Hand-over note, visit to a developer of serviced flats

They want one complete wall-mounted washbasin for all their shower rooms: basin, a counter to carry it, tap and trap, boxed as a set. Today the pieces come from four firms and leak where they meet. They need 20,000 sets a year.

**The room**
- The recess is 900 mm wide. The door sweeps past both ends of the unit, so nothing there may stand more than 360 mm from the wall. In the middle, 620 mm is allowed.
- Walls are cast concrete. The rim goes at 850 mm above the floor.
- The drain is a 50 mm socket on the centre line, 510 mm up, give or take 25.
- Hot and cold end in G1/2 male nipples, 250 mm apart and 685 mm up.

**In use**
- Guests wash clothes: at least 8 litres up to the overflow, and 140 mm of shelf on each side.
- Guests also lean on it: 1,000 N on the front rim.
- Supply is 1 to 5 bar, tested at 10 bar, with hot water up to 70 °C. The tap may give no more than 7 L/min. One wet hand must set both flow and warmth.
- The bowl must shut and open from above, without a chain. When it is shut, the overflow must pass 12 L/min; their test house fixes that figure.
- The plumbing code asks for at least 50 mm of water in the trap. Cleaners must get hair out by hand, with the pipes left in place.
- White, wiped daily with bathroom cleaner, for ten years. Metal on show is bright.

**Cost:** no more than €190 ex works for the set.

**Who makes it:** we are a bathroom firm with joinery, paint and plating lines, a foundry, presses, machine tools, and plastics and rubber moulding. Potteries, glassworks, stone cutters, forges, tube mills and fittings merchants supply us.

The designer's answer:

## What a leaning guest does to the wall

I size the load path for 1,112 N (250 lbf), a tenth above the brief. It acts near the front rim, 546 mm from the wall, so the wall sees 1,112 × 0.546 = 607 Nm. I also allow 100 N on the tap's lever, and 10 bar in the mixer.

## A full bowl beside a sweeping door

The door limits the ends of the unit but not its middle. I make the counter 815 wide and 320 deep, and let the bowl stand 235 out in front of it. The basin is 490 wide, which leaves 162 of shelf on each side.

| Choice | Taken | Weighed against it | Why the other loses |
|---|---|---|---|
| Bowl | Half out of the counter | Wholly inside a 360 counter | With 97 behind for the mixer, an 18 front board and two 12 walls, 221 is left inside, against 422 here. At this width the bowl would hold under 5 litres |
| Basin | Pressed melamine | Vitreous china | China shrinks 12 to 13% in drying and firing, and brass inserts can't be fired in. It needs casting, glazing and a kiln, where one pressing gives colour, bosses and all holes but the overflow. It does wear better |
| Plug | Push latch in the waste | Rod through the mixer | The rod needs another hole in the mixer and a sealed joint in the waste |
| Trap | Bottle with a screwed cup | Bent tube | Cleaning a bent tube means opening two pipe joints |
| Trap head | Die-cast zinc | Machined brass casting | Zinc comes out near its final shape; only threads and one seat are cut. The cost aim decides |

## Keeping the back of the basin down

A load on the front rim tips the basin about the counter's front edge, 317 from the wall. Two M8 bolts, 60 from the wall, hold the rear: 1,112 × 229 / 257 / 2 = about 500 N each. They run from the steel brackets through the top into moulded-in brass inserts. The silicone under the rim therefore only seals.

The top is cut out for bowl, mixer and hoses, with only a 30 strip left at the wall. The brackets carry the load instead. They are 5 mm steel, and their gussets stand 10 outside the line on which the basin's skirt rests. If the top anchor of a bracket took the whole moment, its pull would be 304 Nm / 0.124 m = 2.45 kN. With prying I estimate 2.8 kN, and about 140 MPa in the steel; both need a load test.

## One lever for flow and warmth

Lifting sets flow and swinging sets temperature. The stem's toe sits 12 below its pin, so 25 degrees of lift moves the ceramic disc 2 × 12 × tan 12.5° = 5.3 mm. Swing is 50 degrees each way.

Three port seals press the discs together with about 120 N (estimate). Water under them acts on 3 × π/4 × 11.6² = 317 mm², and between the discs on about 323 mm² at most (estimate). At 10 bar the difference is only 6 N, so the discs stay shut.

A 100 N push at the lever's tip, 90 from the pin, gives 9 Nm. Two wings on the stem, one for each end of the lift, take it on the holder's top, about 9 from the pin: 1,000 N on some 20 mm², or 50 MPa, which suits glass-filled PPS, whose compressive strength is at least 140 MPa.

The mixer's foot stands on the deck, with an O-ring in a 1.6 groove. Two studs clamp it down.

## A duct that a steel mould can release

The overflow runs down behind the bowl. A mould can't form a closed duct there, so I leave it open below and glue on a tray. The tray laps 6 round the duct and its floor falls 15 degrees to the drain. Water enters the waste through slots below the plug, so the waste needs a seal both above and below.

The throat is 22 high, not the 40 to 45 of EN 31. This puts the backnut's end level with the apron's lower edge; a 40 throat would hang it 18 lower, in sight.

## Meeting a drain of uncertain height

The head carries its own dip tube, 92 long. The outlet's centre lies 22 below the tube's top and its floor 14.7 lower, so the water seal is 92 − 22 − 14.7 = 55 mm. The inlet tube slides 30 up or down inside the dip tube without changing that. The dip tube's top joint lies above the water, where sewer gas could pass, so it gets an O-ring.

## Materials and processes

| Pieces | Material | Process | What it asks of the shape |
|---|---|---|---|
| Basin, duct tray | Melamine | Compression moulded; overflow drilled | Draft, no closed duct |
| Top, apron, ends | 18 plywood | Routed or sawn, glued, then lacquered | Rebates, cutter radii |
| Brackets | Steel S235 | Blanked, folded, zinc plated | One thickness, gap between folds |
| Mixer body | Brass CC754S | Gravity die cast over sand cores, machined, chromed | Core openings, stock on seats |
| Lever, stem, trap head | Zinc | Die cast; lever and head chromed | Draft, a slide for the head's outlet |
| Cartridge housing, pivot holder | PPS-GF40 | Injection moulded | Draft; pin hole reamed |
| Bottom plate, disc carrier, thrust washer | Acetal | Injection moulded | Parting line along an edge |
| Dome, overflow cap; dip tube | ABS, chromed; PP | Injection moulded | Snap beads, even walls |
| Waste, backnut, plug | Brass CW617N | Hot stamped, turned, chromed | Draft on the blank |
| Cartridge's retaining nut | Brass CW617N | Turned from tube | Thread relief |
| Pipes; collar and union nuts | Brass C260; C360 | Sawn; turned from tube; chromed | Stock sizes |
| Cup; wall flange | Brass C260; stainless 304 | Deep drawn, chromed | Round corners |
| Horseshoe plate | Stainless 304 | Stamped | Flat |
| Seals, lever's hot/cold plug | EPDM; silicone at the ports | Moulded, or cut from sheet | Flat washers squeezed 20% |

**Bought:** lapped alumina discs, hoses, stop valves, a 6 L/min aerator, push latch, drain sleeve, inserts, O-rings, hose and aerator washers, and fasteners.

## Fitting order

1. Build the cartridge from its holder outward, and clamp it into the mixer with its retaining nut.
2. Anchor the brackets, fit the stop valves, and screw the finished counter on.
3. On the bench, give the basin its tray, cap, waste and plug. Stand the mixer on the deck, screw the hoses in from below, then clamp it.
4. Lower the basin. The hoses pass through the 300 wide bay, their nuts reaching 136 from the centre. Bolt the rear down and connect the hoses.
5. Fit the outlet pipe with its flange, the inlet tube, trap head and cup.

## Check against the brief

| Target | Verdict |
|---|---|
| 900 recess | Met: 815 |
| 360 at the ends, 620 in the middle | Met: 320 and 555 |
| 8 litres | Met: 9.1, summed in horizontal slices |
| 140 of shelf each side | Met: 162 |
| 1,000 N on the front rim | To be tested; sized for 1,112 N, on concrete |
| 10 bar, 70 °C | To be tested |
| 7 L/min at most | Met: aerator regulated to 6 |
| One-hand setting | Met: one lever |
| Bowl shuts from above | Met: push latch, plug lifts 7 |
| Overflow 12 L/min | To be tested; I estimate 12.7, a narrow margin |
| Water seal 50 | Met: 55 at every pipe setting |
| Rim at 850, 50 drain socket at 510 ± 25 | Met: drain at 509, ± 30 by sliding; a rubber sleeve fits the socket |
| Supply points 250 apart, 685 up | Met: G1/2 valves drawn 248 apart and 684 up; the hoses take up the difference |
| Hair out by hand | Met: the cup unscrews, the pipes stay |
| White for ten years | To be tested |
| Bright metal on show | Met: mixer, waste, trap and pipes are chromed |
| €190 | Not costed; the pressed basin, zinc head and plywood counter serve it, but our piece times and the suppliers' prices must be added up before release |
| 20,000 sets a year | Not shown: the basin's press time, and from it the number of moulds, has to be worked out |

Weak spots, of which I accept all but the first:
- Melamine scratches, stains and crazes sooner than china. This stays open: if wear and cleaner tests don't bear out ten white years, the basin must change to china, with its duct and fixings redrawn.
- The short throat takes only this set's waste.
- A wall other than concrete needs a frame rated for the anchors' pull.
- The hose ports have a 45 degree lead-in, so their O-rings must be greased.

design.py (build123d, millimetres) builds the pieces and their assembly, and ends with product, the parts list, where each made piece names the folder of its shop programs. Its other words: bodies: what moves as one, the first standing still; joins: how the copies of a body hold; joints: a tree, each at 0 in the pose drawn; holds_by: the pair that keeps a setting, or hand, or load; stops: copies that meet at the end of a range; loops: pins that close a linkage; order: each copy with the way it comes from, and how far; show: about six seconds of the product at work; stands: false if it is held, hung or bolted down; mounted: what a wall, door or bench holds; along: threaded on before the wire is fixed; bends: pressed aside as the other moves; carries: the load of its use; yearly: how many are made in a year; spec: the ratings, loads, sizes and flows of such a product. Part 1 of 2:

FILE: design.py
"""Semi-recessed washbasin on a wall-hung counter, with single-lever mixer, push waste and bottle trap. The wall is y = 0."""
from functools import cache
from math import cos, radians, sin, sqrt, tan

from build123d import *


# Threads, as (major diameter, pitch)
G114, G12 = (41.91, 2.309), (20.955, 1.814)  # ISO 228 G1 1/4 of the waste, G1/2 of the supplies
M50, M40, M38, M24, M10, M8, M6, M5 = (50, 1.5), (40, 1.5), (38, 1.5), (24, 1), (10, 1), (8, 1.25), (6, 1), (5, 0.8)
RUBBER, SQUEEZED, THICK_RUBBER, THICK_SQUEEZED = 2, 1.6, 3, 2.4  # flat washers, free and fitted

# Counter
COUNTER_W, COUNTER_D, COUNTER_H, EDGE_R, CORNER_R = 815, 320, 185, 3, 3.5
COUNTER_Z = 418  # above the trap's cup, the lowest point
BOARD, REBATE = 18, 14
LIP = BOARD - REBATE
NOTCH_R, BAY_W, BAY_BACK, BAY_R = 228, 300, -30, 20  # cut-out for bowl, mixer and hoses
APRON_CUT = [(227, 0), (207, -59), (150, -113), (80, -145.5), (0, -157)]  # (x, z), follows the bowl
BRACKET_X, BRACKET_L, BRACKET_H, BRACKET_T, BRACKET_NOSE = 230, 290, 162, 5, 30
TOP_FLANGE, NOSE_FLANGE, NOSE_L, WALL_FLANGE, FLANGE_GAP, HOLE_LINE = 45, 29, 50, 60, 15, 27
SCREWS_Y, SCREW_D, SCREW_L, SCREW_SLOT, PILOT_D, PILOT_DEPTH = (-32, -130, -215), 4.8, 19, (11.5, 5.5), 3.3, 14.5
TOP_SCREWS = [(side * BRACKET_X, y) for side in (-1, 1) for y in SCREWS_Y]
ANCHORS_Z, ANCHOR_D, ANCHOR_L, ANCHOR_SLOT = (-38, -88, -138), 10, 80, (20, 12)  # upright slots level the counter
BOLT_Y, BOLT_L, BOLT_HOLE, BOLT_SLOT = -60, 35, 14, (15, 10)  # two bolts, tightened to 4 Nm, tie the basin's rear to the brackets
INSERT_AF, INSERT_L, BOSS_D = 12, 14, 25
BOLTS = [(side * BRACKET_X, BOLT_Y) for side in (-1, 1)]

# Basin, from the counter's top at the wall
BASIN_W, BASIN_REACH, RIM_H, RIM_R, BOWL_R, BACK_H, BACK_T = 490, 555, 20, 6, 8, 37, 17
WALL, DECK_T, SKIRT_T = 12, 10, 6
BOWL = [(25, 226, -543, -97), (-15, 224, -541, -99), (-50, 211, -528, -105), (-85, 183, -504, -117), (-110, 152, -476, -131),
        (-130, 117, -441, -146), (-145, 79, -394, -162), (-154, 48, -328, -176), (-158, 22, -250, -190)]  # outside: z, half width, front y, back y
TAP_Y, TAP_HOLE = -62, 35  # standard tap hole
DRAIN_Y, DRAIN_HOLE, SEAT_D, SEAT_Z = -215, 46, 63, -151  # standard diameters of hole and seat for a G1 1/4 waste
DUCT_W, DUCT_WALL, DUCT_BACK, DUCT_KNEE, DUCT_FALL = 52, 6, -90, -183, 15
DUCT_Z, COVER_T = -167, 6  # a throat 22 high, where double-walled china has the 40 to 45 of EN 31
COVER_LIP, COVER_LAP, GLUE_GAP = 3, 6, 0.1
OVERFLOW_AT, OVERFLOW_TILT = (0, -111.9, -20), 8
OVERFLOW_D = 28  # behind the cap
CAP_D, CAP_RISE, CAP_GAP = 36, 6, 5
CAP_WALL, CAP_LAND, LEG_T, LEG_W, LEG_L, LEG_SET, BARB = 2, 1, 1.6, 4.5, 11.8, 0.3, 0.8

# Mixer body, from its base
BODY_D, BODY_H, REACH, SPOUT_BLEND = 45, 104, 100, 3
SPOUT = [(0, 43, 54, 96), (-20, 43, 60, 94), (-40, 42, 65, 92.5), (-70, 41, 69, 91.5), (-REACH, 40, 70, 91)]  # y, width, bottom, top
CHANNEL = [(-23, 28, 65, 90), (-40, 32, 69, 88.5), (-70, 32, 73.5, 88), (-86, 25, 79.5, 87.5), (-REACH - 9, 20, 80, 87)]
NECK_W, NECK_Z, NECK_TOP = 7.5, 61.5, 70  # between the inlets
NECK = [(8, NECK_Z), (8, NECK_TOP), (-21, NECK_TOP), (-28, 78), (-28, 67.5), (-14, NECK_Z)]  # (y, z)
AERATOR_Z, AERATOR_BOSS, AERATOR_DEPTH, AERATOR_RELIEF, MOUTH_D = 69.5, 29, 7.5, 3.5, 15  # standard M24 x 1 aerator
HOLLOW_D, HOLLOW_H, SEAT, BORE_D, RELIEF_Z, RELIEF, FOOT_GROOVE = 35, 44, 73, 35.4, 92, 3, (42.5, 37.5)
INLETS, OUTLET, PEGS, STUDS = [(-9, -5.5), (9, -5.5)], (0, 8), [(-10.5, 6.5), (10.5, 6.5)], [(-12, 7), (12, 7)]
INLET_D, OUTLET_D, PORT_D, PEG_D, PEG_L, STUD_DEPTH, STUD_L = 5, 9, 6, 4, 3, 10, 90
TAIL_L, TAIL_THREAD, TAIL_BORE, PORT_DEPTH = 14, 6, 8.2, 9  # standard M10 x 1 hose tail, whose greased O-ring seals beyond the thread
SHOE_R, SHOE_GAP_R, SHOE_TOE, SHOE_T, STUD_HOLE = 27, 5.5, -18, 4, 6.6
HOSE_D, HOSE_DROP, HOSE_R, HOSE_RUN, HOSE_FALL, VALVE_H = 10, 130, 30, 115, 175, 30

# Cartridge of the usual 35 mm size, from its seat; all its sliding faces run in silicone grease
CARTRIDGE_D, HOUSING_BORE, COLLAR_D, HOLDER_D, PLATE_T, PLAY, EYE_PLAY, DRAFT = 35, 31.8, 26, 22, 4, 0.1, 0.2, 0.6
DISC_Z, MOVING_Z, CARRIER_Z, HOLDER_Z, FLANGE_Z, ROOF_Z, SHOULDER_Z, COLLAR_Z, HOLDER_TOP = 4.3, 8.3, 13.3, 15.8, 19.8, 20.6, 23.1, 31, 33.5
SEAL_D, SEAL_BORE, SEAL_L, SEAL_WAIST, SEAL_PCD = 13, 10.2, 5.4, 0.35, 16.4  # wide, so that the water presses the discs together
SEALS = [(SEAL_PCD / 2 * cos(radians(a)), SEAL_PCD / 2 * sin(radians(a))) for a in (210, 330, 90)]
DISC_PORTS, PORT_R, MOVING_D, CHAMBER_D = [(-7.8, -4.5), (7.8, -4.5), (0, 6.3)], (6.5, 9), 25.4, 10.8
KEYS, DRIVE_PEGS, KEY_D, KEY_HOLE, BLOCK, BLOCK_H = [(-12.5, 3.5), (12.5, 3.5)], [(-8.5, 0), (8.5, 0)], 3, 3.05, 12, 2.2
CLIP_W, CLIP_Z, CLIP_BARB, TAB_W, TAB_H, SLIT, DOGS, DOG, DOG_H = 6, 1.5, 0.55, 10, 15, 1, (45, 135, 270), 16, 2.8
PIN_Z, PIN_D, PIN_L, PIN_HOLE, TOE_Z, TOE_D, STEM, STEM_TOP, STEM_SLOT, WING = 28.5, 4, 20, 4.03, 16.5, 5, 9, 60.5, 16, 10.5
CHEEK_POCKET, POCKET_X, POCKET_TOP = (8, 1.8), 8.2, 29.2
LIFT, SWING, LUG = 25, 50, 15
THROW = (PIN_Z - TOE_Z) * tan(radians(LIFT / 2))  # the disc moves so far to each side of the axis
THRUST_WASHER = (COLLAR_D - 0.4, HOLDER_D + EYE_PLAY, ROOF_Z - FLANGE_Z)

# Retaining nut, dome and lever, from the cartridge's seat
NUT_BORE, NUT_NECK, NUT_HEAD, NUT_AF, HEAD_UNDER, HEX_Z, NUT_TOP = 26.3, 34.3, 35, 30, 31.8, 32.3, 36.8
DOME_R, DOME_WALL, DOME_Z, DOME_TOP, DOME_MOUTH = 20.5, 1.5, 31.2, 43.7, 26.5
LEVER_Z, LEVER_TOP, LEVER_L, LEVER_TIP, LEVER_EDGE, GRUB_Z, BUTTON_D = 32.5, 63, 90, 18, 2.5, 50, 9
BLADE_TOP = [(-15, LEVER_TOP), (-50, 66), (-LEVER_L - 2, 74)]  # (y, z)
BLADE_UNDER = [(-4, 57.5), (-45, 61), (-LEVER_L - 2, 70)]
LEVER_BORE, SOCKET_Z, SOCKET_SLOPE, GRUB_BOSS, BUTTON_HOLE = 41, 45, 18, 12.5, 6

# Waste, from under its flange, and plug
WASTE_D, WASTE_T, WASTE_L, WASTE_BORE, WASTE_THREAD = 62, 2.5, 51, 33, 28
SLOT_Z, SLOT_H, SLOT_FLOOR, WEB_Z, WEB_T, HUB_D, SPOKE, WINDOW_R = -18.5, 8, 11, -28, 8, 13, 4, 4.2
BACKNUT_H, BACKNUT_AF, BACKNUT_FLANGE = 10, 48, 3
PLUG_D, PLUG_RISE, PLUG_BOSS, PLUG_NECK, PLUG_STUD, LATCH_H = 44, 6.5, 24, 9, 11, 16
PLUG_LIFT, PLUG_PUSH, SEAL_HUB, HUB_RISE = 7, 2, 1.8, 1
LIP_D, LIP_T, LIP_SET, LIP_ROOM = 39, 0.9, 0.9, 2  # the seal's lip bends up on its seat, and further as a push past shut lets the latch go

# Trap, from the head's lower edge
HEAD_H, HEAD_D, HEAD_TOP_D, OUTLET_Z, OUTLET_Y = 50, 59, 49, 26, 31
HEAD_BORE, CUP_SEAT, OUTLET_BORE, SPIGOT_L, CONE_D, CONE_L, CUP_RELIEF = 45, 9, 29, 9.5, 36, 4, 2.5
PIPE_D, PIPE_WALL, PIPE_BORE = 32, 1, 32.5  # standard 32 mm waste pipe, and the holes it slides in
NUT_FLATS, NUT_FLAT_DEPTH = 12, 0.7
COUPLING_NUT, INLET_NUT = (M40, 45, 11, 1.5), (G114, 48, 18, 2)  # thread, diameter, height, lip
TUBE_COLLAR = (38, PIPE_D + 0.1, 4)  # outside, inside, height; soldered on where a tube shop flares the end
DIP_D, DIP_WALL, DIP_L, DIP_TOP, DIP_SEAT, DIP_BEAD, DIP_BARB = 36, 1.2, 92, 48, 7, 2, 0.35  # sets the water seal
DIP_GROOVE_D, DIP_GROOVE_W, DIP_GROOVE_Z = 38.9, 2.6, 42.4  # its O-ring keeps sewer gas from passing over the dip tube
TUBE_END, PIPE_IN_WALL, SLEEVE_L = 85, 32, 25  # the inlet tube slides 30 up or down in the dip tube
CUP_D, CUP_H, CUP_R = 50.5, 78, 22
CUP_WALL, CUP_THREAD = 2.5, 10
ROSE_D, ROSE_H, ROSE_STEP_D, ROSE_STEP, ROSE_T = 65, 10, 44, 3, 0.6

# Heights in the product
HEAD_Z = CUP_H - CUP_SEAT + SQUEEZED
BASE_Z = COUNTER_Z + RIM_H
SHOE_Z = COUNTER_Z + RIM_H - DECK_T - SQUEEZED - SHOE_T
WASTE_Z = COUNTER_Z + SEAT_Z + THICK_SQUEEZED
BACKNUT_Z = COUNTER_Z + DUCT_Z - COVER_T - THICK_SQUEEZED
PLUG_Z = WASTE_Z + WASTE_T + HUB_RISE + SQUEEZED
TUBE_TOP = WASTE_Z - WASTE_L - SQUEEZED
TUBE_L = round(TUBE_TOP - TUBE_END)
PIPE_L = PIPE_IN_WALL - (DRAIN_Y + OUTLET_Y - 1)

UP, DOWN = (Align.CENTER, Align.CENTER, Align.MIN), (Align.CENTER, Align.CENTER, Align.MAX)
FORWARD, CUT = (Align.CENTER, Align.MAX), Mode.SUBTRACT
OVERFLOW = Plane(OVERFLOW_AT, (1, 0, 0), (0, -cos(radians(OVERFLOW_TILT)), sin(radians(OVERFLOW_TILT))))
SPIGOTS = [Plane.XY.offset(HEAD_H), Plane((0, OUTLET_Y, OUTLET_Z), (1, 0, 0), (0, 1, 0))]  # the trap head's inlet and outlet


def revolved(*points, plane=Plane.XY, mode=Mode.ADD):
    """Revolves the outline (r, z) about the plane's normal."""
    with BuildSketch(Plane(plane.origin, plane.x_dir, -plane.y_dir)) as outline:
        with BuildLine():
            Polyline(*points, close=True)
        make_face()
    return revolve(outline.sketch, Axis(plane.origin, plane.z_dir), mode=mode)


def posts(places, d, z0, z1, mode=Mode.ADD):
    """Upright cylinders, or holes, at places (x, y)."""
    with Locations(*[(x, y, min(z0, z1)) for x, y in places]):
        Cylinder(d / 2, abs(z1 - z0), align=UP, mode=mode)


def post(d, z0, z1, mode=Mode.ADD):
    posts([(0, 0)], d, z0, z1, mode)


def drafted(d, z0, z1, mode=Mode.ADD):
    """A post, or a hole, that narrows upward from d."""
    with Locations((0, 0, z0)):
        Cone(d / 2, d / 2 - (z1 - z0) * tan(radians(DRAFT)), z1 - z0, align=UP, mode=mode)


def hexagon(flats, z0, z1, taper=0):
    with BuildSketch(Plane.XY.offset(z0)) as outline:
        RegularPolygon(flats / 2, 6, major_radius=False)
    extrude(outline.sketch, z1 - z0, taper=taper)


def sector(r0, r1, z0, z1, start, angle, mode=Mode.ADD):
    """Part of a ring about Z."""
    with BuildSketch(Plane.XZ.rotated((0, 0, start))) as section:
        with Locations((r0, z0)):
            Rectangle(r1 - r0, z1 - z0, align=Align.MIN)
    revolve(section.sketch, Axis.Z, angle, mode=mode)


def ring(outside, inside, height):
    with BuildPart() as p:
        post(outside, 0, height)
        post(inside, 0, height, CUT)
    return p.part


def core_d(thread):
    return 39.5 if thread == G114 else thread[0] - thread[1]


def relief(thread):
    """Width of the groove in which a thread ends."""
    return round(1.65 * thread[1], 1)


def male(thread, shoulder, tip):
    """Outline (r, z) of an outside thread, from its relief to its chamfered tip."""
    r, way = thread[0] / 2, 1 if tip > shoulder else -1
    root, end = r - 0.7 * thread[1], shoulder + way * relief(thread)
    return [(root, shoulder), (root, end), (r, end), (r, tip - way * (r - root)), (root, tip)]


# ---------------------------------------------------------------- counter
def top_outline():
    with BuildSketch() as s:
        Rectangle(COUNTER_W, COUNTER_D, align=FORWARD)
        fillet(s.vertices().group_by(Axis.Y)[0], CORNER_R)
        with Locations((0, -COUNTER_D)):
            Circle(NOTCH_R, mode=CUT)
        with Locations((0, BAY_BACK)):
            RectangleRounded(BAY_W, NOTCH_R, BAY_R, align=FORWARD, mode=CUT)
    return s.sketch


def make_top():
    with BuildPart() as p:
        extrude(top_outline(), BOARD, dir=(0, 0, -1))
        fillet([e for e in p.edges().group_by(Axis.Z)[-1] if e.center().Y < -1 and abs(e.center().X) > NOTCH_R], EDGE_R)
        with Locations((0, BOARD / 2 - COUNTER_D, -LIP)):
            Box(COUNTER_W, BOARD, REBATE, align=DOWN, mode=CUT)
        with Locations((0, -COUNTER_D / 2, -LIP)), GridLocations(COUNTER_W - BOARD, 0, 2, 1):
            Box(BOARD, COUNTER_D, REBATE, align=DOWN, mode=CUT)
        posts(BOLTS, BOLT_HOLE, -BOARD, 0, CUT)
        posts(TOP_SCREWS, PILOT_D, -BOARD, PILOT_DEPTH - BOARD, CUT)
    return p.part


def apron_outline():
    a, b, c, d, e = APRON_CUT
    with BuildSketch() as s:
        with Locations((0, -LIP)):
            Rectangle(COUNTER_W, COUNTER_H - LIP, align=FORWARD)
        with BuildLine():
            ThreePointArc(a, b, c)
            ThreePointArc(c, d, e)
            mirror(about=Plane.YZ)
            Line(a, (-a[0], 0))
        make_face(mode=CUT)
    return s.sketch


def make_apron():
    """Lies face up; y is the height from the counter's top."""
    with BuildPart() as p:
        extrude(apron_outline(), BOARD, dir=(0, 0, -1))
        ends = p.edges().group_by(Axis.Z)[-1].sort_by(Axis.X)
        fillet([ends[0], ends[-1]], EDGE_R)
        with Locations((0, -COUNTER_H / 2, -LIP)), GridLocations(COUNTER_W - BOARD, 0, 2, 1):
            Box(BOARD, COUNTER_H, REBATE, align=DOWN, mode=CUT)
    return p.part


def make_end():
    with BuildPart() as p:
        Box(BOARD, COUNTER_D - LIP, COUNTER_H - LIP)
    return p.part


def bracket_flange(width):
    """The section of a flange, bent to a radius of one thickness."""
    t, bend = BRACKET_T, 2 * BRACKET_T
    with BuildSketch() as s:
        with BuildLine():
            RadiusArc((t, -bend), (bend, -t), t)
            Polyline((bend, -t), (width, -t), (width, 0), (bend, 0))
            RadiusArc((bend, 0), (0, -bend), -bend)
            Line((0, -bend), (t, -bend))
        make_face()
    return s.sketch


def make_left_bracket():
    """A gusset with one flange under the top and one on the wall."""
    t, bend = BRACKET_T, 2 * BRACKET_T
    with BuildPart() as p:
        with BuildSketch(Plane.YZ):
            Polygon((-bend, -bend), (-BRACKET_L, -bend), (-BRACKET_L, -BRACKET_NOSE), (-BRACKET_NOSE, -BRACKET_H), (-bend, -BRACKET_H), align=None)
        extrude(amount=t, dir=(1, 0, 0))
        extrude(Plane.XZ.offset(FLANGE_GAP) * bracket_flange(TOP_FLANGE), BRACKET_L - FLANGE_GAP, dir=(0, -1, 0))
        extrude(Plane.XY.offset(-FLANGE_GAP) * bracket_flange(WALL_FLANGE), BRACKET_H - FLANGE_GAP, dir=(0, 0, -1))
        with BuildSketch():  # room for the bowl, the basin's bolt and the top's screws
            Polygon((NOSE_FLANGE, -BRACKET_L), (TOP_FLANGE, -BRACKET_L), (TOP_FLANGE, NOSE_L - BRACKET_L), align=None)
            with Locations((HOLE_LINE, BOLT_Y)):
                SlotOverall(*BOLT_SLOT)
            with Locations(*[(HOLE_LINE, y) for y in SCREWS_Y]):
                SlotOverall(*SCREW_SLOT)
        extrude(amount=-t, mode=CUT)
        with BuildSketch(Plane.XZ), Locations(*[(HOLE_LINE, z) for z in ANCHORS_Z]):
            SlotOverall(*ANCHOR_SLOT, rotation=90)
        extrude(amount=t, mode=CUT)
    return p.part


def make_right_bracket():
    return mirror(make_left_bracket(), Plane.YZ)


# ---------------------------------------------------------------- basin
def d_shape(width, front, back, corner):
    """Square behind, half round in front."""
    r = width / 2
    with BuildSketch() as s:
        with BuildLine():
            Polyline((r, front + r), (r, back), (-r, back), (-r, front + r))
            ThreePointArc((-r, front + r), (0, front), (r, front + r))
        make_face()
        fillet(s.vertices().group_by(Axis.Y)[-1], corner)
    return s.sketch


def basin_outline(inset=0):
    return d_shape(BASIN_W - 2 * inset, inset - BASIN_REACH, -inset, RIM_R + 1.5 - inset / 2)


def duct_outline(grow=0):
    return d_shape(DUCT_W + 2 * grow, DRAIN_Y - DUCT_W / 2 - grow, DUCT_BACK + grow, 5 + grow)


def under_duct(lift=0):
    """All that lies under the duct's floor, which falls to the drain."""
    z = DUCT_Z + lift
    with BuildPart() as p:
        with BuildSketch(Plane.YZ):
            Polygon((-BASIN_REACH, z), (-BASIN_REACH, 2 * z), (0, 2 * z), (0, z - DUCT_KNEE * tan(radians(DUCT_FALL))), (DUCT_KNEE, z), align=None)
        extrude(amount=2 * DUCT_W, both=True)
    return p.part


@cache
def bowl(inset=0):
    """The bowl as a solid, so far inside its outer face."""
    across, down = 1 - inset / BOWL[0][1], 1 + inset / BOWL[-1][0]
    with BuildPart() as p:
        for z, half, front, back in BOWL:
            with BuildSketch(Plane((0, (front + back) / 2, z * down), (0, 1, 0), (0, 0, 1))):
                Ellipse(across * (back - front) / 2, across * half)
        loft()
    return p.part


def make_basin(drilled=True, pockets=True):
    under = RIM_H - DECK_T
    with BuildPart() as p:
        # deck and back lip
        extrude(basin_outline(), BACK_H + 1, taper=1)
        with BuildSketch(Plane.YZ) as step:
            Polygon((1, BACK_H), (1 - BACK_T, BACK_H), (-1 - BACK_T, RIM_H), (-BASIN_REACH - 1, RIM_H), (-BASIN_REACH - 1, 2 * BACK_H), (1, 2 * BACK_H), align=None)
            fillet([v for v in step.vertices() if abs(v.X + BACK_T) < 2], RIM_R + 1)
        extrude(amount=BASIN_W, both=True, mode=CUT)
        tops = p.faces().filter_by(lambda f: f.center().Z > RIM_H - 0.1 and abs(f.center().X) < 1 and f.center().Y < -1)
        fillet([e for e in tops.edges() if sum(e in f.edges() for f in tops) == 1], RIM_R)
        fillet(p.edges().group_by(Axis.Z)[0], SKIRT_T / 2)
        extrude(basin_outline(SKIRT_T), under, taper=2, mode=CUT)
        # overflow duct, open below, and bosses for the inserts
        extrude(Pos(Z=DUCT_Z) * duct_outline(DUCT_WALL), under + 1 - DUCT_Z, taper=-0.5)
        extrude(Pos(Z=DUCT_Z) * duct_outline(), under - DUCT_Z, taper=0.5, mode=CUT)
        add(under_duct(), mode=CUT)
        with Locations(*BOLTS):
            Cone(BOSS_D / 2, BOSS_D / 2 + 0.5, under + 1, align=UP)
            if pockets:
                add(make_insert(tapped=False), mode=CUT)
        # bowl
        add(split(bowl(), Plane.XY.offset(under + 2), Keep.BOTTOM, mode=Mode.PRIVATE))
        add(bowl(WALL), mode=CUT)
        fillet([e for e in p.edges(Select.LAST) if abs(e.center().Z - RIM_H) < 0.01], BOWL_R)
        # drain, tap hole and overflow
        with Locations((0, DRAIN_Y, SEAT_Z)):
            Cone(SEAT_D / 2, SEAT_D / 2 + 4, 20, align=UP, mode=CUT)
            Cone(DRAIN_HOLE / 2 - 0.1, DRAIN_HOLE / 2, WALL, align=DOWN, mode=CUT)
        with Locations((0, TAP_Y, under)):
            Cone(TAP_HOLE / 2, TAP_HOLE / 2 + 0.1, DECK_T, align=UP, mode=CUT)
        if drilled:
            with Locations(OVERFLOW):
                post(OVERFLOW_D, 5, -WALL - 2, CUT)
    return p.part


def make_duct_cover():
    # A tray that laps round the duct and shuts it, as a steel mould must leave it open
    with BuildPart() as p:
        extrude(Pos(Z=DUCT_Z - COVER_T) * duct_outline(DUCT_WALL + COVER_LIP), 60, taper=-1)
        add(under_duct(COVER_LAP), mode=Mode.INTERSECT)
        add(under_duct(-COVER_T), mode=CUT)
        add(duct_socket(), mode=CUT)
        with Locations((0, DRAIN_Y, DUCT_Z)):
            Cone(DRAIN_HOLE / 2 + 0.2, DRAIN_HOLE / 2, COVER_T, align=DOWN, mode=CUT)
    return p.part


def duct_socket():
    with BuildPart() as p:
        extrude(Pos(Z=DUCT_Z) * duct_outline(DUCT_WALL + GLUE_GAP), 80, taper=-0.5)
        add(under_duct(), mode=CUT)
    return p.part

def make_cap():
    """From the bowl's wall. Four sprung legs pull it onto their shoulders by the sloping backs of their barbs, and water passes under its rim."""
    r, top, x, toe = CAP_D / 2, CAP_GAP + CAP_RISE, OVERFLOW_D / 2, -LEG_L - 3.5
    crest = -LEG_L - BARB + LEG_SET
    with BuildPart() as p:
        # legs
        revolved((x - LEG_T - 0.2, top - 3), (x - LEG_T, toe), (x - 0.5, toe), (x + BARB, crest - 0.5), (x + BARB, crest), (x - 0.1, crest + BARB + 0.1),
                 (x - 0.1, 0), (x + 1, 0), (x + 1.1, top - 4))
        with BuildSketch(Plane.XY.offset(top)):
            for angle in (-45, 45):
                Rectangle(CAP_D, LEG_W + 0.3, rotation=angle)
        extrude(amount=toe - top, taper=0.7, mode=Mode.INTERSECT)
        with BuildSketch(Plane.XZ):
            with BuildLine():
                TangentArc((0, top), (r, CAP_GAP + 1), tangent=(1, 0))
                Polyline((r, CAP_GAP + 1), (r, CAP_GAP), (r - CAP_LAND, CAP_GAP))
                TangentArc((0, top - CAP_WALL), (r - CAP_LAND, CAP_GAP), tangent=(1, 0))
                Line((0, top - CAP_WALL), (0, top))
            make_face()
        revolve(axis=Axis.Z)
    return p.part


# ---------------------------------------------------------------- mixer
def oval(y, width, bottom, top, half=False):
    """A section of the spout."""
    w, h, z = width / 2, (top - bottom) / 2, (top + bottom) / 2
    with BuildSketch(Plane.XZ.offset(-y)) as s:
        with BuildLine():
            Spline((0, bottom), (0.75 * w, z - 0.74 * h), (w, z), (0.75 * w, z + 0.74 * h), (0, top), tangents=[(1, 0.03), (-1, 0.03)])
            if half:
                Line((0, top), (0, bottom))
            else:
                mirror(about=Plane.YZ)
        make_face()
    return s.sketch


def body_outside():
    with BuildPart() as p:
        loft([oval(*row) for row in SPOUT])
        revolve(oval(*SPOUT[-1], half=True), Axis((0, -REACH, 0), (0, 0, -1)), 180)
        post(BODY_D, 0, BODY_H)
        fillet(p.edges(Select.NEW).filter_by(GeomType.BSPLINE), SPOUT_BLEND)
        posts([(0, -REACH)], AERATOR_BOSS, AERATOR_Z, AERATOR_Z + 10)
    return p.part


def waterway():
    """From the cartridge's outlet, between the inlets and along the spout."""
    with BuildPart() as p:
        loft([oval(*row) for row in CHANNEL])
        with BuildSketch(Plane.YZ):
            Polygon(*NECK, align=None)
        extrude(amount=NECK_W / 2, both=True)
        posts([OUTLET], OUTLET_D + 1, NECK_Z, NECK_TOP)
        posts([(0, -REACH)], MOUTH_D, AERATOR_Z, AERATOR_Z + 14)
    return p.part


TAPPED_FROM_BELOW = {"hose ports": (INLETS, M10, HOLLOW_H, TAIL_THREAD + 1.5, PORT_DEPTH),  # places, thread, face, tapped and drilled depth
                     "stud holes": (STUDS, M6, HOLLOW_H, STUD_DEPTH + 1.5, STUD_DEPTH + 4),
                     "aerator socket": ([(0, -REACH)], M24, AERATOR_Z, AERATOR_DEPTH - 1.5, AERATOR_DEPTH)}


def make_body():
    with BuildPart() as p:
        add(body_outside())
        add(waterway(), mode=CUT)
        # cartridge bore and seat
        post(BORE_D, SEAT, BODY_H, CUT)
        post(M38[0], RELIEF_Z, BODY_H, CUT)
        post(M38[0] + 0.4, RELIEF_Z, RELIEF_Z + RELIEF, CUT)
        posts(INLETS, INLET_D, HOLLOW_H, SEAT, CUT)
        posts([OUTLET], OUTLET_D, NECK_TOP, SEAT, CUT)
        posts(PEGS, PEG_D + PLAY, SEAT - PEG_L - 0.5, SEAT, CUT)
        # hoses, studs and aerator screw in from below
        post(HOLLOW_D, 0, HOLLOW_H, CUT)
        posts(INLETS, TAIL_BORE, HOLLOW_H, HOLLOW_H + TAIL_L + 1, CUT)
        for places, thread, z, tapped, drilled in TAPPED_FROM_BELOW.values():
            posts(places, core_d(thread), z, z + drilled, CUT)
            posts(places, thread[0], z, z + tapped, CUT)
        with Locations(*[(x, y, HOLLOW_H + PORT_DEPTH) for x, y in INLETS]):  # the O-rings' lead-in is countersunk, where a step drill cuts 20 degrees
            Cone(core_d(M10) / 2, TAIL_BORE / 2, (core_d(M10) - TAIL_BORE) / 2, align=UP, mode=CUT)
        posts([(0, -REACH)], M24[0] + 0.4, AERATOR_Z + AERATOR_DEPTH - AERATOR_RELIEF, AERATOR_Z + AERATOR_DEPTH, CUT)
        # the foot stands on the deck, with its O-ring in a groove
        add(ring(*FOOT_GROOVE, SQUEEZED), mode=CUT)
    return p.part


NUT_OUTSIDE = [*male(M38, HEAD_UNDER, SHOULDER_Z)[:1:-1], (NUT_NECK / 2, HEAD_UNDER - relief(M38)), (NUT_NECK / 2, HEAD_UNDER),
               (NUT_HEAD / 2, HEAD_UNDER), (NUT_HEAD / 2, NUT_TOP - 1.2), (NUT_HEAD / 2 - 1.2, NUT_TOP)]


def make_retaining_nut():
    """Clamps the cartridge; the dome snaps over its head."""
    with BuildPart() as p:
        post(2 * M38[0], SHOULDER_Z, HEX_Z)
        hexagon(NUT_AF, HEX_Z, NUT_TOP)
        revolved((NUT_BORE / 2, SHOULDER_Z), *NUT_OUTSIDE, (NUT_BORE / 2, NUT_TOP), mode=Mode.INTERSECT)
    return p.part


def make_dome():
    """A sphere about the pivot, which reaches up inside the lever's skirt at every lift."""
    inner, mouth, bead, bore = DOME_R - DOME_WALL, DOME_MOUTH / 2, NUT_NECK / 2 + 0.05, NUT_HEAD / 2 + 0.03
    foot, crown = [(sqrt(DOME_R ** 2 - (z - PIN_Z) ** 2), z) for z in (DOME_Z, DOME_TOP)]
    spring, throat = [(r, PIN_Z + sqrt(inner ** 2 - r ** 2)) for r in (bore - 0.06, mouth)]
    with BuildPart() as p:
        with BuildSketch(Plane.XZ):
            with BuildLine():
                RadiusArc(crown, foot, DOME_R)
                Polyline(foot, (bore, DOME_Z), (bead, DOME_Z + 0.4), (bead, HEAD_UNDER), (bore, HEAD_UNDER), spring)
                RadiusArc(throat, spring, inner)
                Polyline(throat, (mouth, DOME_TOP), crown)
            make_face()
        revolve(axis=Axis.Z)
    return p.part


def above(curve):
    """All that lies over one of the lever's curved faces."""
    (y0, z0), (y1, z1) = curve[0], curve[-1]
    with BuildPart() as p:
        with BuildSketch(Plane.YZ):
            with BuildLine():
                Spline(*curve, tangents=[(-1, 0), (-1, 0.2)])
                Polyline((y1, z1), (-150, z1), (-150, 120), (70, 120), (70, z0), (y0, z0))
            make_face()
        extrude(amount=70, both=True)
    return p.part


def make_lever(drilled=True):
    r, tip, bore, draft = BODY_D / 2 - 0.3, LEVER_TIP / 2, LEVER_BORE / 2, 0.8
    with BuildPart() as p:
        # cap and blade
        with BuildSketch(Plane.XY.offset(LEVER_Z)):
            Circle(r)
            with Locations((0, tip - LEVER_L)):
                Circle(tip)
            make_hull()
        extrude(amount=LEVER_TOP - LEVER_Z + 15, taper=-draft)
        add(above(BLADE_TOP), mode=CUT)
        fillet(p.edges().filter_by(lambda e: e.bounding_box().min.Z > LEVER_TOP - 0.1 and (abs(e.center().X) > 1 or not -LEVER_L + 5 < e.center().Y < 0)), LEVER_EDGE)
        add(above(BLADE_UNDER), mode=Mode.INTERSECT)
        # skirt, cut away behind to clear the body when lifted
        revolved((0, LEVER_Z), (r, LEVER_Z), (r + (STEM_TOP - 1 - LEVER_Z) * tan(radians(draft)), STEM_TOP - 1), (0, STEM_TOP - 1))
        revolved((0, LEVER_Z), (bore, LEVER_Z), (bore - 0.5, STEM_TOP - 1), (bore - 1.5, STEM_TOP), (0, STEM_TOP), mode=CUT)
        with Locations(Pos(Y=1, Z=LEVER_Z) * Rot(X=LIFT)):
            Box(2 * BODY_D, 2 * BODY_D, 20, align=DOWN, mode=CUT)
        # socket for the stem and boss for the grub screw
        with BuildSketch(Plane.XY.offset(SOCKET_Z)):
            RectangleRounded(STEM + 5, STEM + 5, 2)
            RectangleRounded(2 * M5[0], GRUB_BOSS, 1, align=FORWARD)
        extrude(amount=STEM_TOP + 0.5 - SOCKET_Z, taper=-1)
        with Locations(Pos(Y=-(STEM + 5) / 2, Z=SOCKET_Z) * Rot(X=SOCKET_SLOPE)):  # clears the dome when lifted
            Box(2 * STEM, 2 * STEM, 5, align=(Align.CENTER, Align.MIN, Align.MAX), mode=CUT)
        with BuildSketch(Plane.XY.offset(STEM_TOP)):
            Rectangle(STEM + 0.25, STEM + 0.25)
        extrude(amount=SOCKET_Z - STEM_TOP, taper=-0.6, mode=CUT)
        if drilled:
            with Locations(Plane.XZ):
                posts([(0, GRUB_Z)], M5[0], 0, GRUB_BOSS + 1, CUT)
                posts([(0, GRUB_Z)], BUTTON_HOLE, GRUB_BOSS + 1, BODY_D, CUT)
    return p.part


def make_button():
    """The hot/cold plug over the grub screw; its bead catches behind the lever's skirt."""
    r, shank = BUTTON_D / 2, BUTTON_HOLE / 2 + 0.15
    with BuildPart() as p:
        with BuildSketch(Plane.XZ):
            with BuildLine():
                TangentArc((0, 1.6), (r, 0.5), tangent=(1, 0))
                Polyline((r, 0.5), (r, 0), (shank, 0), (shank, -2.5), (shank + 0.3, -2.8), (shank - 0.6, -4), (0, -4), (0, 1.6))
            make_face()
        revolve(axis=Axis.Z)
    return p.part


def shoe_outline():
    with BuildSketch() as s:
        Circle(SHOE_R)
        x, y = INLETS[1]
        with Locations((0, y + SHOE_GAP_R)):
            RectangleRounded(2 * (x + SHOE_GAP_R), 2 * SHOE_R, SHOE_GAP_R, align=FORWARD, mode=CUT)
        with Locations((0, SHOE_TOE)):
            Rectangle(2 * SHOE_R, SHOE_R, align=FORWARD, mode=CUT)
        fillet(s.vertices().group_by(Axis.Y)[0], 1.5)
    return s.sketch


def make_shoe(thickness=SHOE_T):
    """The horseshoe plate under the deck, and its rubber washer."""
    with BuildPart() as p:
        extrude(shoe_outline(), thickness)
        posts(STUDS, STUD_HOLE, 0, thickness, CUT)
    return p.part


# ---------------------------------------------------------------- cartridge
def make_housing():
    r, bore, collar = CARTRIDGE_D / 2, HOUSING_BORE / 2, COLLAR_D / 2
    with BuildPart() as p:
        revolved((bore, 0), (r, 0), (r - 0.25, SHOULDER_Z), (collar, SHOULDER_Z), (collar - 0.1, COLLAR_Z), (0, COLLAR_Z), (0, ROOF_Z), (bore - 0.25, ROOF_Z))
        drafted(HOLDER_D + EYE_PLAY, FLANGE_Z, COLLAR_Z, CUT)
        for angle in (90, -90):  # two lugs stop the swing
            sector(collar, bore, HOLDER_Z + 1, ROOF_Z, angle - LUG, 2 * LUG)
        for angle in DOGS:  # notches for the bottom plate's dogs
            sector(bore - 1, r + 1, 0, DOG_H + 0.2, angle - DOG / 2 - 0.2, DOG + 0.4, CUT)
        with GridLocations(0, TAB_W + SLIT, 1, 2):  # slits free two springy tabs
            Box(2 * CARTRIDGE_D, SLIT, TAB_H, align=UP, mode=CUT)
        with Locations((0, 0, CLIP_Z - 0.2)):  # windows for the bottom plate's barbs
            Box(2 * CARTRIDGE_D, CLIP_W + 0.3, PLATE_T - CLIP_Z + 0.4, align=UP, mode=CUT)
    return p.part


def waisted(d):
    """Outline (r, z) of a port seal's hole, whose waist keeps the seal in."""
    return [(d / 2, 0), (d / 2 - SEAL_WAIST, CLIP_Z), (d / 2, PLATE_T)]


def make_plate():
    r = HOUSING_BORE / 2 - 0.1
    with BuildPart() as p:
        post(2 * r, 0, PLATE_T)
        with BuildSketch(Plane.XZ):  # barbs
            Polygon((r - 1, CLIP_Z), (r + CLIP_BARB, CLIP_Z), (r + CLIP_BARB, CLIP_Z + 0.5), (r - 0.4, PLATE_T), (r - 1, PLATE_T), align=None)
            mirror(about=Plane.YZ)
        extrude(amount=CLIP_W / 2, both=True)
        for angle in DOGS:  # they pass the swing stops' torque from the housing to the pegs
            sector(r - 1, CARTRIDGE_D / 2 - 0.1, 0, DOG_H, angle - DOG / 2, DOG)
        posts(PEGS, PEG_D, -PEG_L, 0)
        posts(KEYS, KEY_D, PLATE_T, PLATE_T + PEG_L)
        for x, y in SEALS:
            revolved((0, 0), *waisted(SEAL_D), (0, PLATE_T), plane=Plane((x, y, 0)), mode=CUT)
    return p.part


def make_port_seal():
    """Drawn free: tight in its hole, with a bead into the seat and one into the fixed disc."""
    r, bore, low = SEAL_D / 2, SEAL_BORE / 2, (DISC_Z - SEAL_L) / 2
    with BuildPart() as p:
        revolved((bore, 0), (bore + 0.4, low), (r - 0.3, low), *waisted(SEAL_D + 0.2), (r - 0.3, low + SEAL_L), (bore + 0.4, low + SEAL_L), (bore, DISC_Z))
    return p.part


def make_fixed_disc():
    middle = (DISC_Z + MOVING_Z) / 2
    with BuildPart() as p:
        post(HOUSING_BORE - 0.8, DISC_Z, MOVING_Z)
        posts(DISC_PORTS, PORT_D, DISC_Z, middle + 0.5, CUT)
        with BuildSketch(Plane.XY.offset(MOVING_Z)), Locations((0, 1)):  # outlet
            SlotOverall(11, 8, rotation=90)
        extrude(amount=middle - 0.5 - MOVING_Z, mode=CUT)
        for start in (-170, -80):  # hot and cold ports
            sector(*PORT_R, middle - 0.5, MOVING_Z, start, 70, CUT)
        posts(KEYS, KEY_HOLE, DISC_Z, PLATE_T + PEG_L + 0.3, CUT)
    return p.part


def make_moving_disc():
    with BuildPart() as p:
        post(MOVING_D, MOVING_Z, CARRIER_Z)
        posts([(0, -THROW)], CHAMBER_D, MOVING_Z, MOVING_Z + 3, CUT)  # mixing chamber
        posts(DRIVE_PEGS, KEY_HOLE, CARRIER_Z - 1.8, CARRIER_Z, CUT)
    return p.part


def make_carrier():
    with BuildPart() as p:
        post(24, CARRIER_Z, HOLDER_Z)
        with Locations((0, 0, HOLDER_Z)):
            Box(BLOCK, BLOCK, BLOCK_H, align=UP)
            Box(STEM + 0.4, TOE_D + PLAY, 10, mode=CUT)
        posts(DRIVE_PEGS, KEY_D, CARRIER_Z - 1.5, CARRIER_Z)
    return p.part


def make_holder(drilled=True):
    with BuildPart() as p:
        post(HOUSING_BORE - 1.2, HOLDER_Z + 1, FLANGE_Z)
        post(COLLAR_D - 0.6, HOLDER_Z, FLANGE_Z)
        drafted(HOLDER_D, FLANGE_Z, HOLDER_TOP)
        for angle in (90, -90):  # room for the housing's lugs
            sector(COLLAR_D / 2 - 0.3, CARTRIDGE_D / 2, HOLDER_Z, FLANGE_Z, angle - LUG - SWING, 2 * (LUG + SWING), CUT)
        with Locations((0, 0, HOLDER_Z)):  # track for the carrier
            Box(BLOCK + PLAY, BLOCK + 2 * THROW + 0.3, BLOCK_H + 0.2, align=UP, mode=CUT)
        with BuildSketch(Plane.XY.offset(HOLDER_TOP)):  # slot for the stem
            RectangleRounded(STEM + PLAY, STEM_SLOT, 1)
        extrude(amount=HOLDER_Z - HOLDER_TOP, taper=-DRAFT, mode=CUT)
        with BuildSketch(Plane.XY.offset(HOLDER_Z)), GridLocations(2 * POCKET_X, 0, 2, 1):  # cored from below, as the pin bears upward
            SlotOverall(*CHEEK_POCKET, rotation=90)
        extrude(amount=POCKET_TOP - HOLDER_Z, taper=DRAFT, mode=CUT)
        if drilled:
            with Locations(Plane.YZ):
                posts([(0, PIN_Z)], PIN_D, -HOLDER_D, HOLDER_D, CUT)
    return p.part


def make_stem(drilled=True):
    """Its two wings stop the lift on the holder's top."""
    h, stop = STEM / 2, HOLDER_TOP - PIN_Z
    with BuildPart() as p:
        with BuildSketch(Plane.YZ):
            Polygon((-h, PIN_Z - 1), (THROW - 1.3, TOE_Z), (THROW + 1.3, TOE_Z), (h, PIN_Z - 1), (h, STEM_TOP - 0.1), (-h, STEM_TOP - 0.1), align=None)
            with Locations((THROW, TOE_Z)):
                Circle(TOE_D / 2)
            with Locations((0, PIN_Z)):
                Polygon((-WING, stop), (0, stop), (0, stop + 9), (-WING, stop + 2.5), align=None)
                Polygon((0, stop), (WING, stop), (WING, stop + 2.5), (h, stop + 9), align=None, rotation=LIFT)
        extrude(amount=h, both=True, taper=DRAFT)
        post(HOLDER_D - 0.4, 0, STEM_TOP, Mode.INTERSECT)  # passes the housing's eye
        for side in (Plane.YZ, Plane.YZ.rotated((0, 0, 180))):
            with BuildSketch(side.offset(h)), Locations((0, STEM_TOP - 2)):  # a shallow groove keeps the casting sound
                RectangleRounded(3.2, STEM_TOP - PIN_Z - 5.5, 1.5, align=FORWARD)
            extrude(amount=-1.8, taper=3, mode=CUT)
        if drilled:
            with Locations(Plane.YZ):
                posts([(0, PIN_Z)], PIN_HOLE, -h, h, CUT)
    return p.part


# ---------------------------------------------------------------- waste
WASTE_OUTSIDE = [(G114[0] / 2 - 1.6, -WASTE_L), (G114[0] / 2, 1.6 - WASTE_L), (G114[0] / 2, 0), (WASTE_D / 2, 0), (WASTE_D / 2, 1), (WASTE_D / 2 - 5, WASTE_T)]


def web_windows(inset=0):
    """Two windows leave a hub for the latch on two spokes."""
    with BuildSketch() as s:
        Circle(WASTE_BORE / 2 - 0.1 - inset)
        Circle(HUB_D / 2 + inset, mode=CUT)
        Rectangle(WASTE_BORE, SPOKE + 2 * inset, mode=CUT)
        fillet(s.vertices(), WINDOW_R - inset)
    return s.sketch


def make_waste():
    with BuildPart() as p:
        revolved((0, -WASTE_L), *WASTE_OUTSIDE, (0, WASTE_T))
        post(WASTE_BORE, WEB_Z, WASTE_T, CUT)
        post(WASTE_BORE, -WASTE_L, WEB_Z - WEB_T, CUT)
        extrude(Pos(Z=WEB_Z) * web_windows(), WEB_T, dir=(0, 0, -1), mode=CUT)
        post(M8[0], WEB_Z - WEB_T, WEB_Z, CUT)
        with Locations((0, 0, SLOT_Z)), GridLocations(0, 2 * SLOT_FLOOR + 20, 1, 2):  # overflow slots
            Box(WASTE_D, 20, SLOT_H, align=UP, mode=CUT)
    return p.part


def make_cone_seal():
    """From the backnut. Its cone is squeezed between the hole and the waste's plain shank, so that no water follows the thread."""
    shank, hole, low = G114[0] / 2 - 0.25, DRAIN_HOLE / 2 + 0.5, (THICK_SQUEEZED - THICK_RUBBER) / 2
    with BuildPart() as p:
        revolved((shank, low), (WASTE_D / 2 - 0.5, low), (WASTE_D / 2 - 0.5, low + THICK_RUBBER), (hole, low + THICK_RUBBER), (hole - 0.2, 6.5), (hole - 1.3, 8), (shank, 8))
    return p.part


def make_backnut():
    with BuildPart() as p:
        post(WASTE_D, 0, BACKNUT_FLANGE)
        hexagon(BACKNUT_AF + 1, BACKNUT_FLANGE, BACKNUT_H, taper=4)
        post(G114[0], 0, BACKNUT_H, CUT)
    return p.part


PLUG_UNDER = [(PLUG_D / 2, LIP_ROOM + 1.5), (PLUG_D / 2, LIP_ROOM), (PLUG_BOSS / 2, LIP_ROOM), (PLUG_BOSS / 2, 0), (PLUG_NECK / 2, 0),
              (PLUG_NECK / 2, -SQUEEZED), *male(M6, -SQUEEZED, -PLUG_STUD)]


def make_plug():
    with BuildPart() as p:
        with BuildSketch(Plane.XZ):
            with BuildLine():
                TangentArc((0, PLUG_RISE), PLUG_UNDER[0], tangent=(1, 0))
                Polyline(*PLUG_UNDER, (0, -PLUG_STUD), (0, PLUG_RISE))
            make_face()
        revolve(axis=Axis.Z)
    return p.part


def make_plug_seal():
    """From its seat, drawn free. The hub lies between two equal faces, and the water presses the conical lip down."""
    neck, hub, lip, under = PLUG_NECK / 2 - 0.2, PLUG_BOSS / 2 + 0.5, LIP_D / 2, HUB_RISE - (SEAL_HUB - SQUEEZED) / 2
    with BuildPart() as p:
        revolved((neck, under), (hub, under), (lip - 0.5, -LIP_SET), (lip, -LIP_SET), (lip, LIP_T - LIP_SET), (hub, under + SEAL_HUB), (neck, under + SEAL_HUB))
    return p.part


# ---------------------------------------------------------------- trap
def make_nut(thread, d, height, lip):
    """A union nut, open below, with its lip from z = 0 up and flats round its closed end."""
    with BuildPart() as p:
        post(d, lip - height, lip)
        chamfer(p.edges().group_by(Axis.Z)[-1], 1)
        with Locations((0, 0, lip)), PolarLocations(d / 2 - NUT_FLAT_DEPTH + 2, NUT_FLATS):
            Box(4, d / 2, height / 2, align=DOWN, mode=CUT)
        post(thread[0], lip - height, 0, CUT)
        post(thread[0] + 0.2, -relief(thread), 0, CUT)
        post(PIPE_BORE, 0, lip, CUT)
    return p.part

def head_room():
    """As cast; the dip tube's seat is bored."""
    r, roof, seat = HEAD_BORE / 2, DIP_TOP - DIP_SEAT, DIP_D / 2 - 0.5
    with BuildPart() as p:
        revolved((0, 0), (r + 0.2, 0), (r - 0.6, roof - 1), (r - 1.6, roof), (seat + 0.1, roof), (seat - 0.1, DIP_TOP - 0.3), (PIPE_BORE / 2 + 0.3, DIP_TOP - 0.3),
                 (PIPE_BORE / 2, HEAD_H + SPIGOT_L - CONE_L), (0, HEAD_H + SPIGOT_L - CONE_L))
    return p.part


CUP_LEAD_IN = [(M50[0] / 2 + 0.5, 0), (core_d(M50) / 2, 1.2)]
DIP_BORE = [(DIP_D / 2 + 0.3, DIP_TOP - DIP_SEAT), (DIP_D / 2, DIP_TOP - DIP_SEAT + 0.6), (DIP_D / 2, DIP_TOP)]


def make_head(bored=True):
    bore, boss = PIPE_BORE / 2, M40[0] / 2 + 1
    with BuildPart() as p:
        Cone(HEAD_D / 2, HEAD_TOP_D / 2, HEAD_H, align=UP)
        fillet(p.edges().group_by(Axis.Z)[-1], 1.5)
        revolved((0, -OUTLET_Y), (boss + 0.6, -OUTLET_Y), (boss, 0), (0, 0), plane=SPIGOTS[1])
        for plane in SPIGOTS:  # slip joints
            revolved((0, 0), *male(M40, 0, SPIGOT_L), (0, SPIGOT_L), plane=plane)
            revolved((0, SPIGOT_L), (CONE_D / 2, SPIGOT_L), (bore, SPIGOT_L - CONE_L), (0, SPIGOT_L - CONE_L), plane=plane, mode=CUT)
        revolved((0, SPIGOT_L), (bore + 0.1, SPIGOT_L), (bore - 0.1, -1), (OUTLET_BORE / 2 + 0.3, -1), (OUTLET_BORE / 2, -OUTLET_Y), (0, -OUTLET_Y), plane=SPIGOTS[1], mode=CUT)
        add(head_room(), mode=CUT)
        post(M50[0], 0, CUP_SEAT, CUT)
        post(M50[0] + 0.6, CUP_SEAT - CUP_RELIEF, CUP_SEAT, CUT)
        if bored:
            revolved((0, 0), *CUP_LEAD_IN, (0, CUP_LEAD_IN[1][1]), mode=CUT)
            revolved((0, DIP_TOP - DIP_SEAT), *DIP_BORE, (0, DIP_TOP), mode=CUT)
            post(DIP_D + 2 * DIP_BARB + 0.2, DIP_TOP - DIP_BEAD, DIP_TOP, CUT)
            post(DIP_GROOVE_D, DIP_GROOVE_Z, DIP_GROOVE_Z + DIP_GROOVE_W, CUT)
    return p.part


def make_dip_tube():
    """From its top. Its bead snaps into the head's groove, and an O-ring seals it in the seat."""
    r, draft = DIP_D / 2, DIP_L * tan(radians(DRAFT))
    with BuildPart() as p:
        revolved((r - DIP_WALL, 0), (r - 0.3, 0), (r + DIP_BARB, 0.5 - DIP_BEAD), (r + DIP_BARB, -DIP_BEAD), (r - PLAY, -DIP_BEAD),
                 (r - draft, -DIP_L), (r - DIP_WALL - draft, -DIP_L))
    return p.part


def make_slip_seal():
    """From the nut's lip. A wedge that the nut drives into the head's cone and onto the pipe."""
    r = PIPE_D / 2 - 0.2
    with BuildPart() as p:
        revolved((r, 0.3), (CONE_D / 2 + 0.2, 0.3), (CONE_D / 2 + 0.2, -0.5), (r + 1, -CONE_L + 0.2), (r, -CONE_L + 0.2))
    return p.part


def cup_form(inset=0):
    """The cup as a solid, from its rim down."""
    with BuildPart() as p:
        post(CUP_D - 2 * inset, inset - CUP_H, 0)
        fillet(p.edges().group_by(Axis.Z)[0], CUP_R - inset)
    return p.part


CUP_NECK = [(M50[0] / 2 - 0.5, 0), (M50[0] / 2, -0.8), (M50[0] / 2, -CUP_THREAD), (CUP_D / 2, -CUP_THREAD - 1)]  # turned true for its thread


def make_cup():
    with BuildPart() as p:
        add(cup_form())
        add(cup_form(CUP_WALL), mode=CUT)
        revolved(*CUP_NECK, (CUP_D, -CUP_THREAD - 1), (CUP_D, 0), mode=CUT)
    return p.part


def rose_form(inset=0):
    """The wall flange as a solid, from the wall out."""
    r, step, h = ROSE_D / 2 - inset, ROSE_STEP_D / 2 - inset / 2, ROSE_H - inset
    with BuildPart() as p:
        with BuildSketch(Plane.XZ) as s:
            Polygon((0, 0), (r, 0), (r, h), (step + ROSE_STEP / 2, h), (step - ROSE_STEP / 2, h + ROSE_STEP), (0, h + ROSE_STEP), align=None)
            for x, z, radius in ((r, h, 7 - inset), (step + ROSE_STEP / 2, h, 2 + inset), (step - ROSE_STEP / 2, h + ROSE_STEP, 3 - inset)):
                fillet(s.vertices().sort_by_distance((x, z, 0))[0], radius)
        revolve(axis=Axis.Z)
    return p.part


def make_rose():
    with BuildPart() as p:
        add(rose_form())
        add(rose_form(ROSE_T), mode=CUT)
        post(PIPE_BORE, 0, 2 * ROSE_H, CUT)
    return p.part


# Flat rubber washers: outside, inside, thickness
WASTE_WASHER, INLET_WASHER = (WASTE_D - 1, 41.5, THICK_RUBBER), (38.5, 31, RUBBER)


# ---------------------------------------------------------------- bought parts
def make_screw():
    with BuildPart() as p:
        revolved((0, -SCREW_L), (0.5, -SCREW_L), (SCREW_D / 2, 3.8 - SCREW_L), (SCREW_D / 2, 0), (4.55, 0), (4.55, 2.3), (3, 4), (0, 4))
    return p.part


def make_bolt(d, length, flange=0):
    with BuildPart() as p:
        post(d, -length, 0)
        hexagon(13, 0, 5.3)
        if flange:
            post(flange, 0, 1.5)
    return p.part


def make_insert(tapped=True):
    """Blind, with a hexagon against turning and a groove against pulling out."""
    with BuildPart() as p:
        hexagon(INSERT_AF, 0, INSERT_L)
        post(2 * INSERT_AF, 6, 9, CUT)
        post(INSERT_AF - 1.5, 6, 9)
        if tapped:
            post(M8[0], 0, INSERT_L - 1.5, CUT)
    return p.part


def make_rod(d, length):
    with BuildPart() as p:
        post(d, -length, 0)
    return p.part


def make_pin():
    with BuildPart() as p:
        post(PIN_D, 0, PIN_L)
        chamfer(p.edges().filter_by(GeomType.CIRCLE), 0.4)
    return p.part


def make_stud_nut():
    with BuildPart() as p:
        hexagon(10, 0, 5.2)
        post(M6[0], 0, 5.2, CUT)
    return p.part


def make_o_ring(bore, cord):
    with BuildPart() as p:
        Torus((bore + cord) / 2, cord / 2)
    return p.part


def make_aerator():
    """From the face that bears on its washer."""
    with BuildPart() as p:
        post(M24[0], -5.5, 0)
        post(M24[0] - 1, -12.5, 0)
        post(MOUTH_D + 1, -9, 0, CUT)
        with Locations((0, 0, -12.5)), HexLocations(2.8, 3, 3):
            Cylinder(2, 4, align=UP, mode=CUT)
    return p.part


def make_hose():
    """From the shoulder of its M10 x 1 tail, down and aside to its G1/2 nut."""
    end = Plane((HOSE_RUN, 0, -HOSE_FALL))
    with BuildPart() as p:
        with BuildLine(Plane.XZ) as path:
            FilletPolyline((0, 0), (0, -HOSE_DROP), (HOSE_RUN, -HOSE_DROP), (HOSE_RUN, -HOSE_FALL), radius=HOSE_R)
        with BuildSketch():
            Circle(HOSE_D / 2)
            Circle(PORT_D / 2, mode=CUT)
        sweep(path=path.line)
        revolved((2.5, -5), (6.5, -5), (6.5, 0), (5, 0), (5, TAIL_THREAD), (4, TAIL_THREAD), (4, TAIL_L - 2.8), (3.15, TAIL_L - 2.8), (3.15, TAIL_L - 1.2),
                 (4, TAIL_L - 1.2), (4, TAIL_L), (2.5, TAIL_L))
        revolved((3, 1), (6.5, 1), (6.5, 0), (12, 0), (12, -14), (G12[0] / 2, -14), (G12[0] / 2, -3), (3, -3), plane=end)
    return p.part


def make_valve():
    """From its outlet's face; the inlet screws onto the G1/2 nipple in the wall."""
    wall = -TAP_Y - INLETS[0][1]
    with BuildPart() as p:
        revolved((0, 0), (G12[0] / 2, 0), (G12[0] / 2, -11), (8, -11), (8, -VALVE_H), (0, -VALVE_H))
        axis = Plane((0, 0, -VALVE_H), (1, 0, 0), (0, 1, 0))
        revolved((0, -36), (14, -36), (14, -18), (11, -18), (11, wall - 20), (14, wall - 20), (14, wall - 8), (24, wall - 5), (24, wall), (0, wall), plane=axis)
        revolved((0, -6), (6, -6), (6, wall - 15), (G12[0] / 2, wall - 15), (G12[0] / 2, wall), (0, wall), plane=axis, mode=CUT)
        post(10, -VALVE_H, 0, CUT)
    return p.part


PLUNGER_L, CATCH_Z = WASTE_T + HUB_RISE - WEB_Z, LATCH_H - 5 - PLUG_LIFT


def make_latch():
    """The fixed part of the push latch, from the waste's web."""
    with BuildPart() as p:
        post(M8[0], -WEB_T, 0)
        post(13, 0, LATCH_H)
        post(7.2, LATCH_H - 3, LATCH_H, CUT)
        post(10.2, CATCH_Z - PLUG_PUSH, LATCH_H - 3, CUT)
    return p.part


def make_plunger():
    """The moving part of the push latch, caught with the plug shut."""
    with BuildPart() as p:
        post(10, CATCH_Z, CATCH_Z + 2)
        post(7, CATCH_Z, PLUNGER_L)
        post(11, PLUNGER_L - 12, PLUNGER_L)
        post(PLUG_BOSS, PLUNGER_L - 1.5, PLUNGER_L)
        post(M6[0], PLUNGER_L - 11, PLUNGER_L, CUT)
    return p.part


def make_sleeve():
    """Rubber reducer in the wall's 50 mm drain, from the wall out; its lips grip the pipe."""
    r, collar = PIPE_D / 2, ROSE_D / 2 - ROSE_T + 0.3
    with BuildPart() as p:
        revolved((r + 1, 2.5), (collar, 2.5), (collar, 0), (23, 0), (23, 7 - SLEEVE_L), (20, -SLEEVE_L), (r + 1, -SLEEVE_L), (r - 0.8, 2 - SLEEVE_L), (r - 0.8, 5 - SLEEVE_L),
                 (r + 1, -SLEEVE_L / 2), (r - 0.8, -6), (r - 0.8, -3), (r + 1, -1))
    return p.part
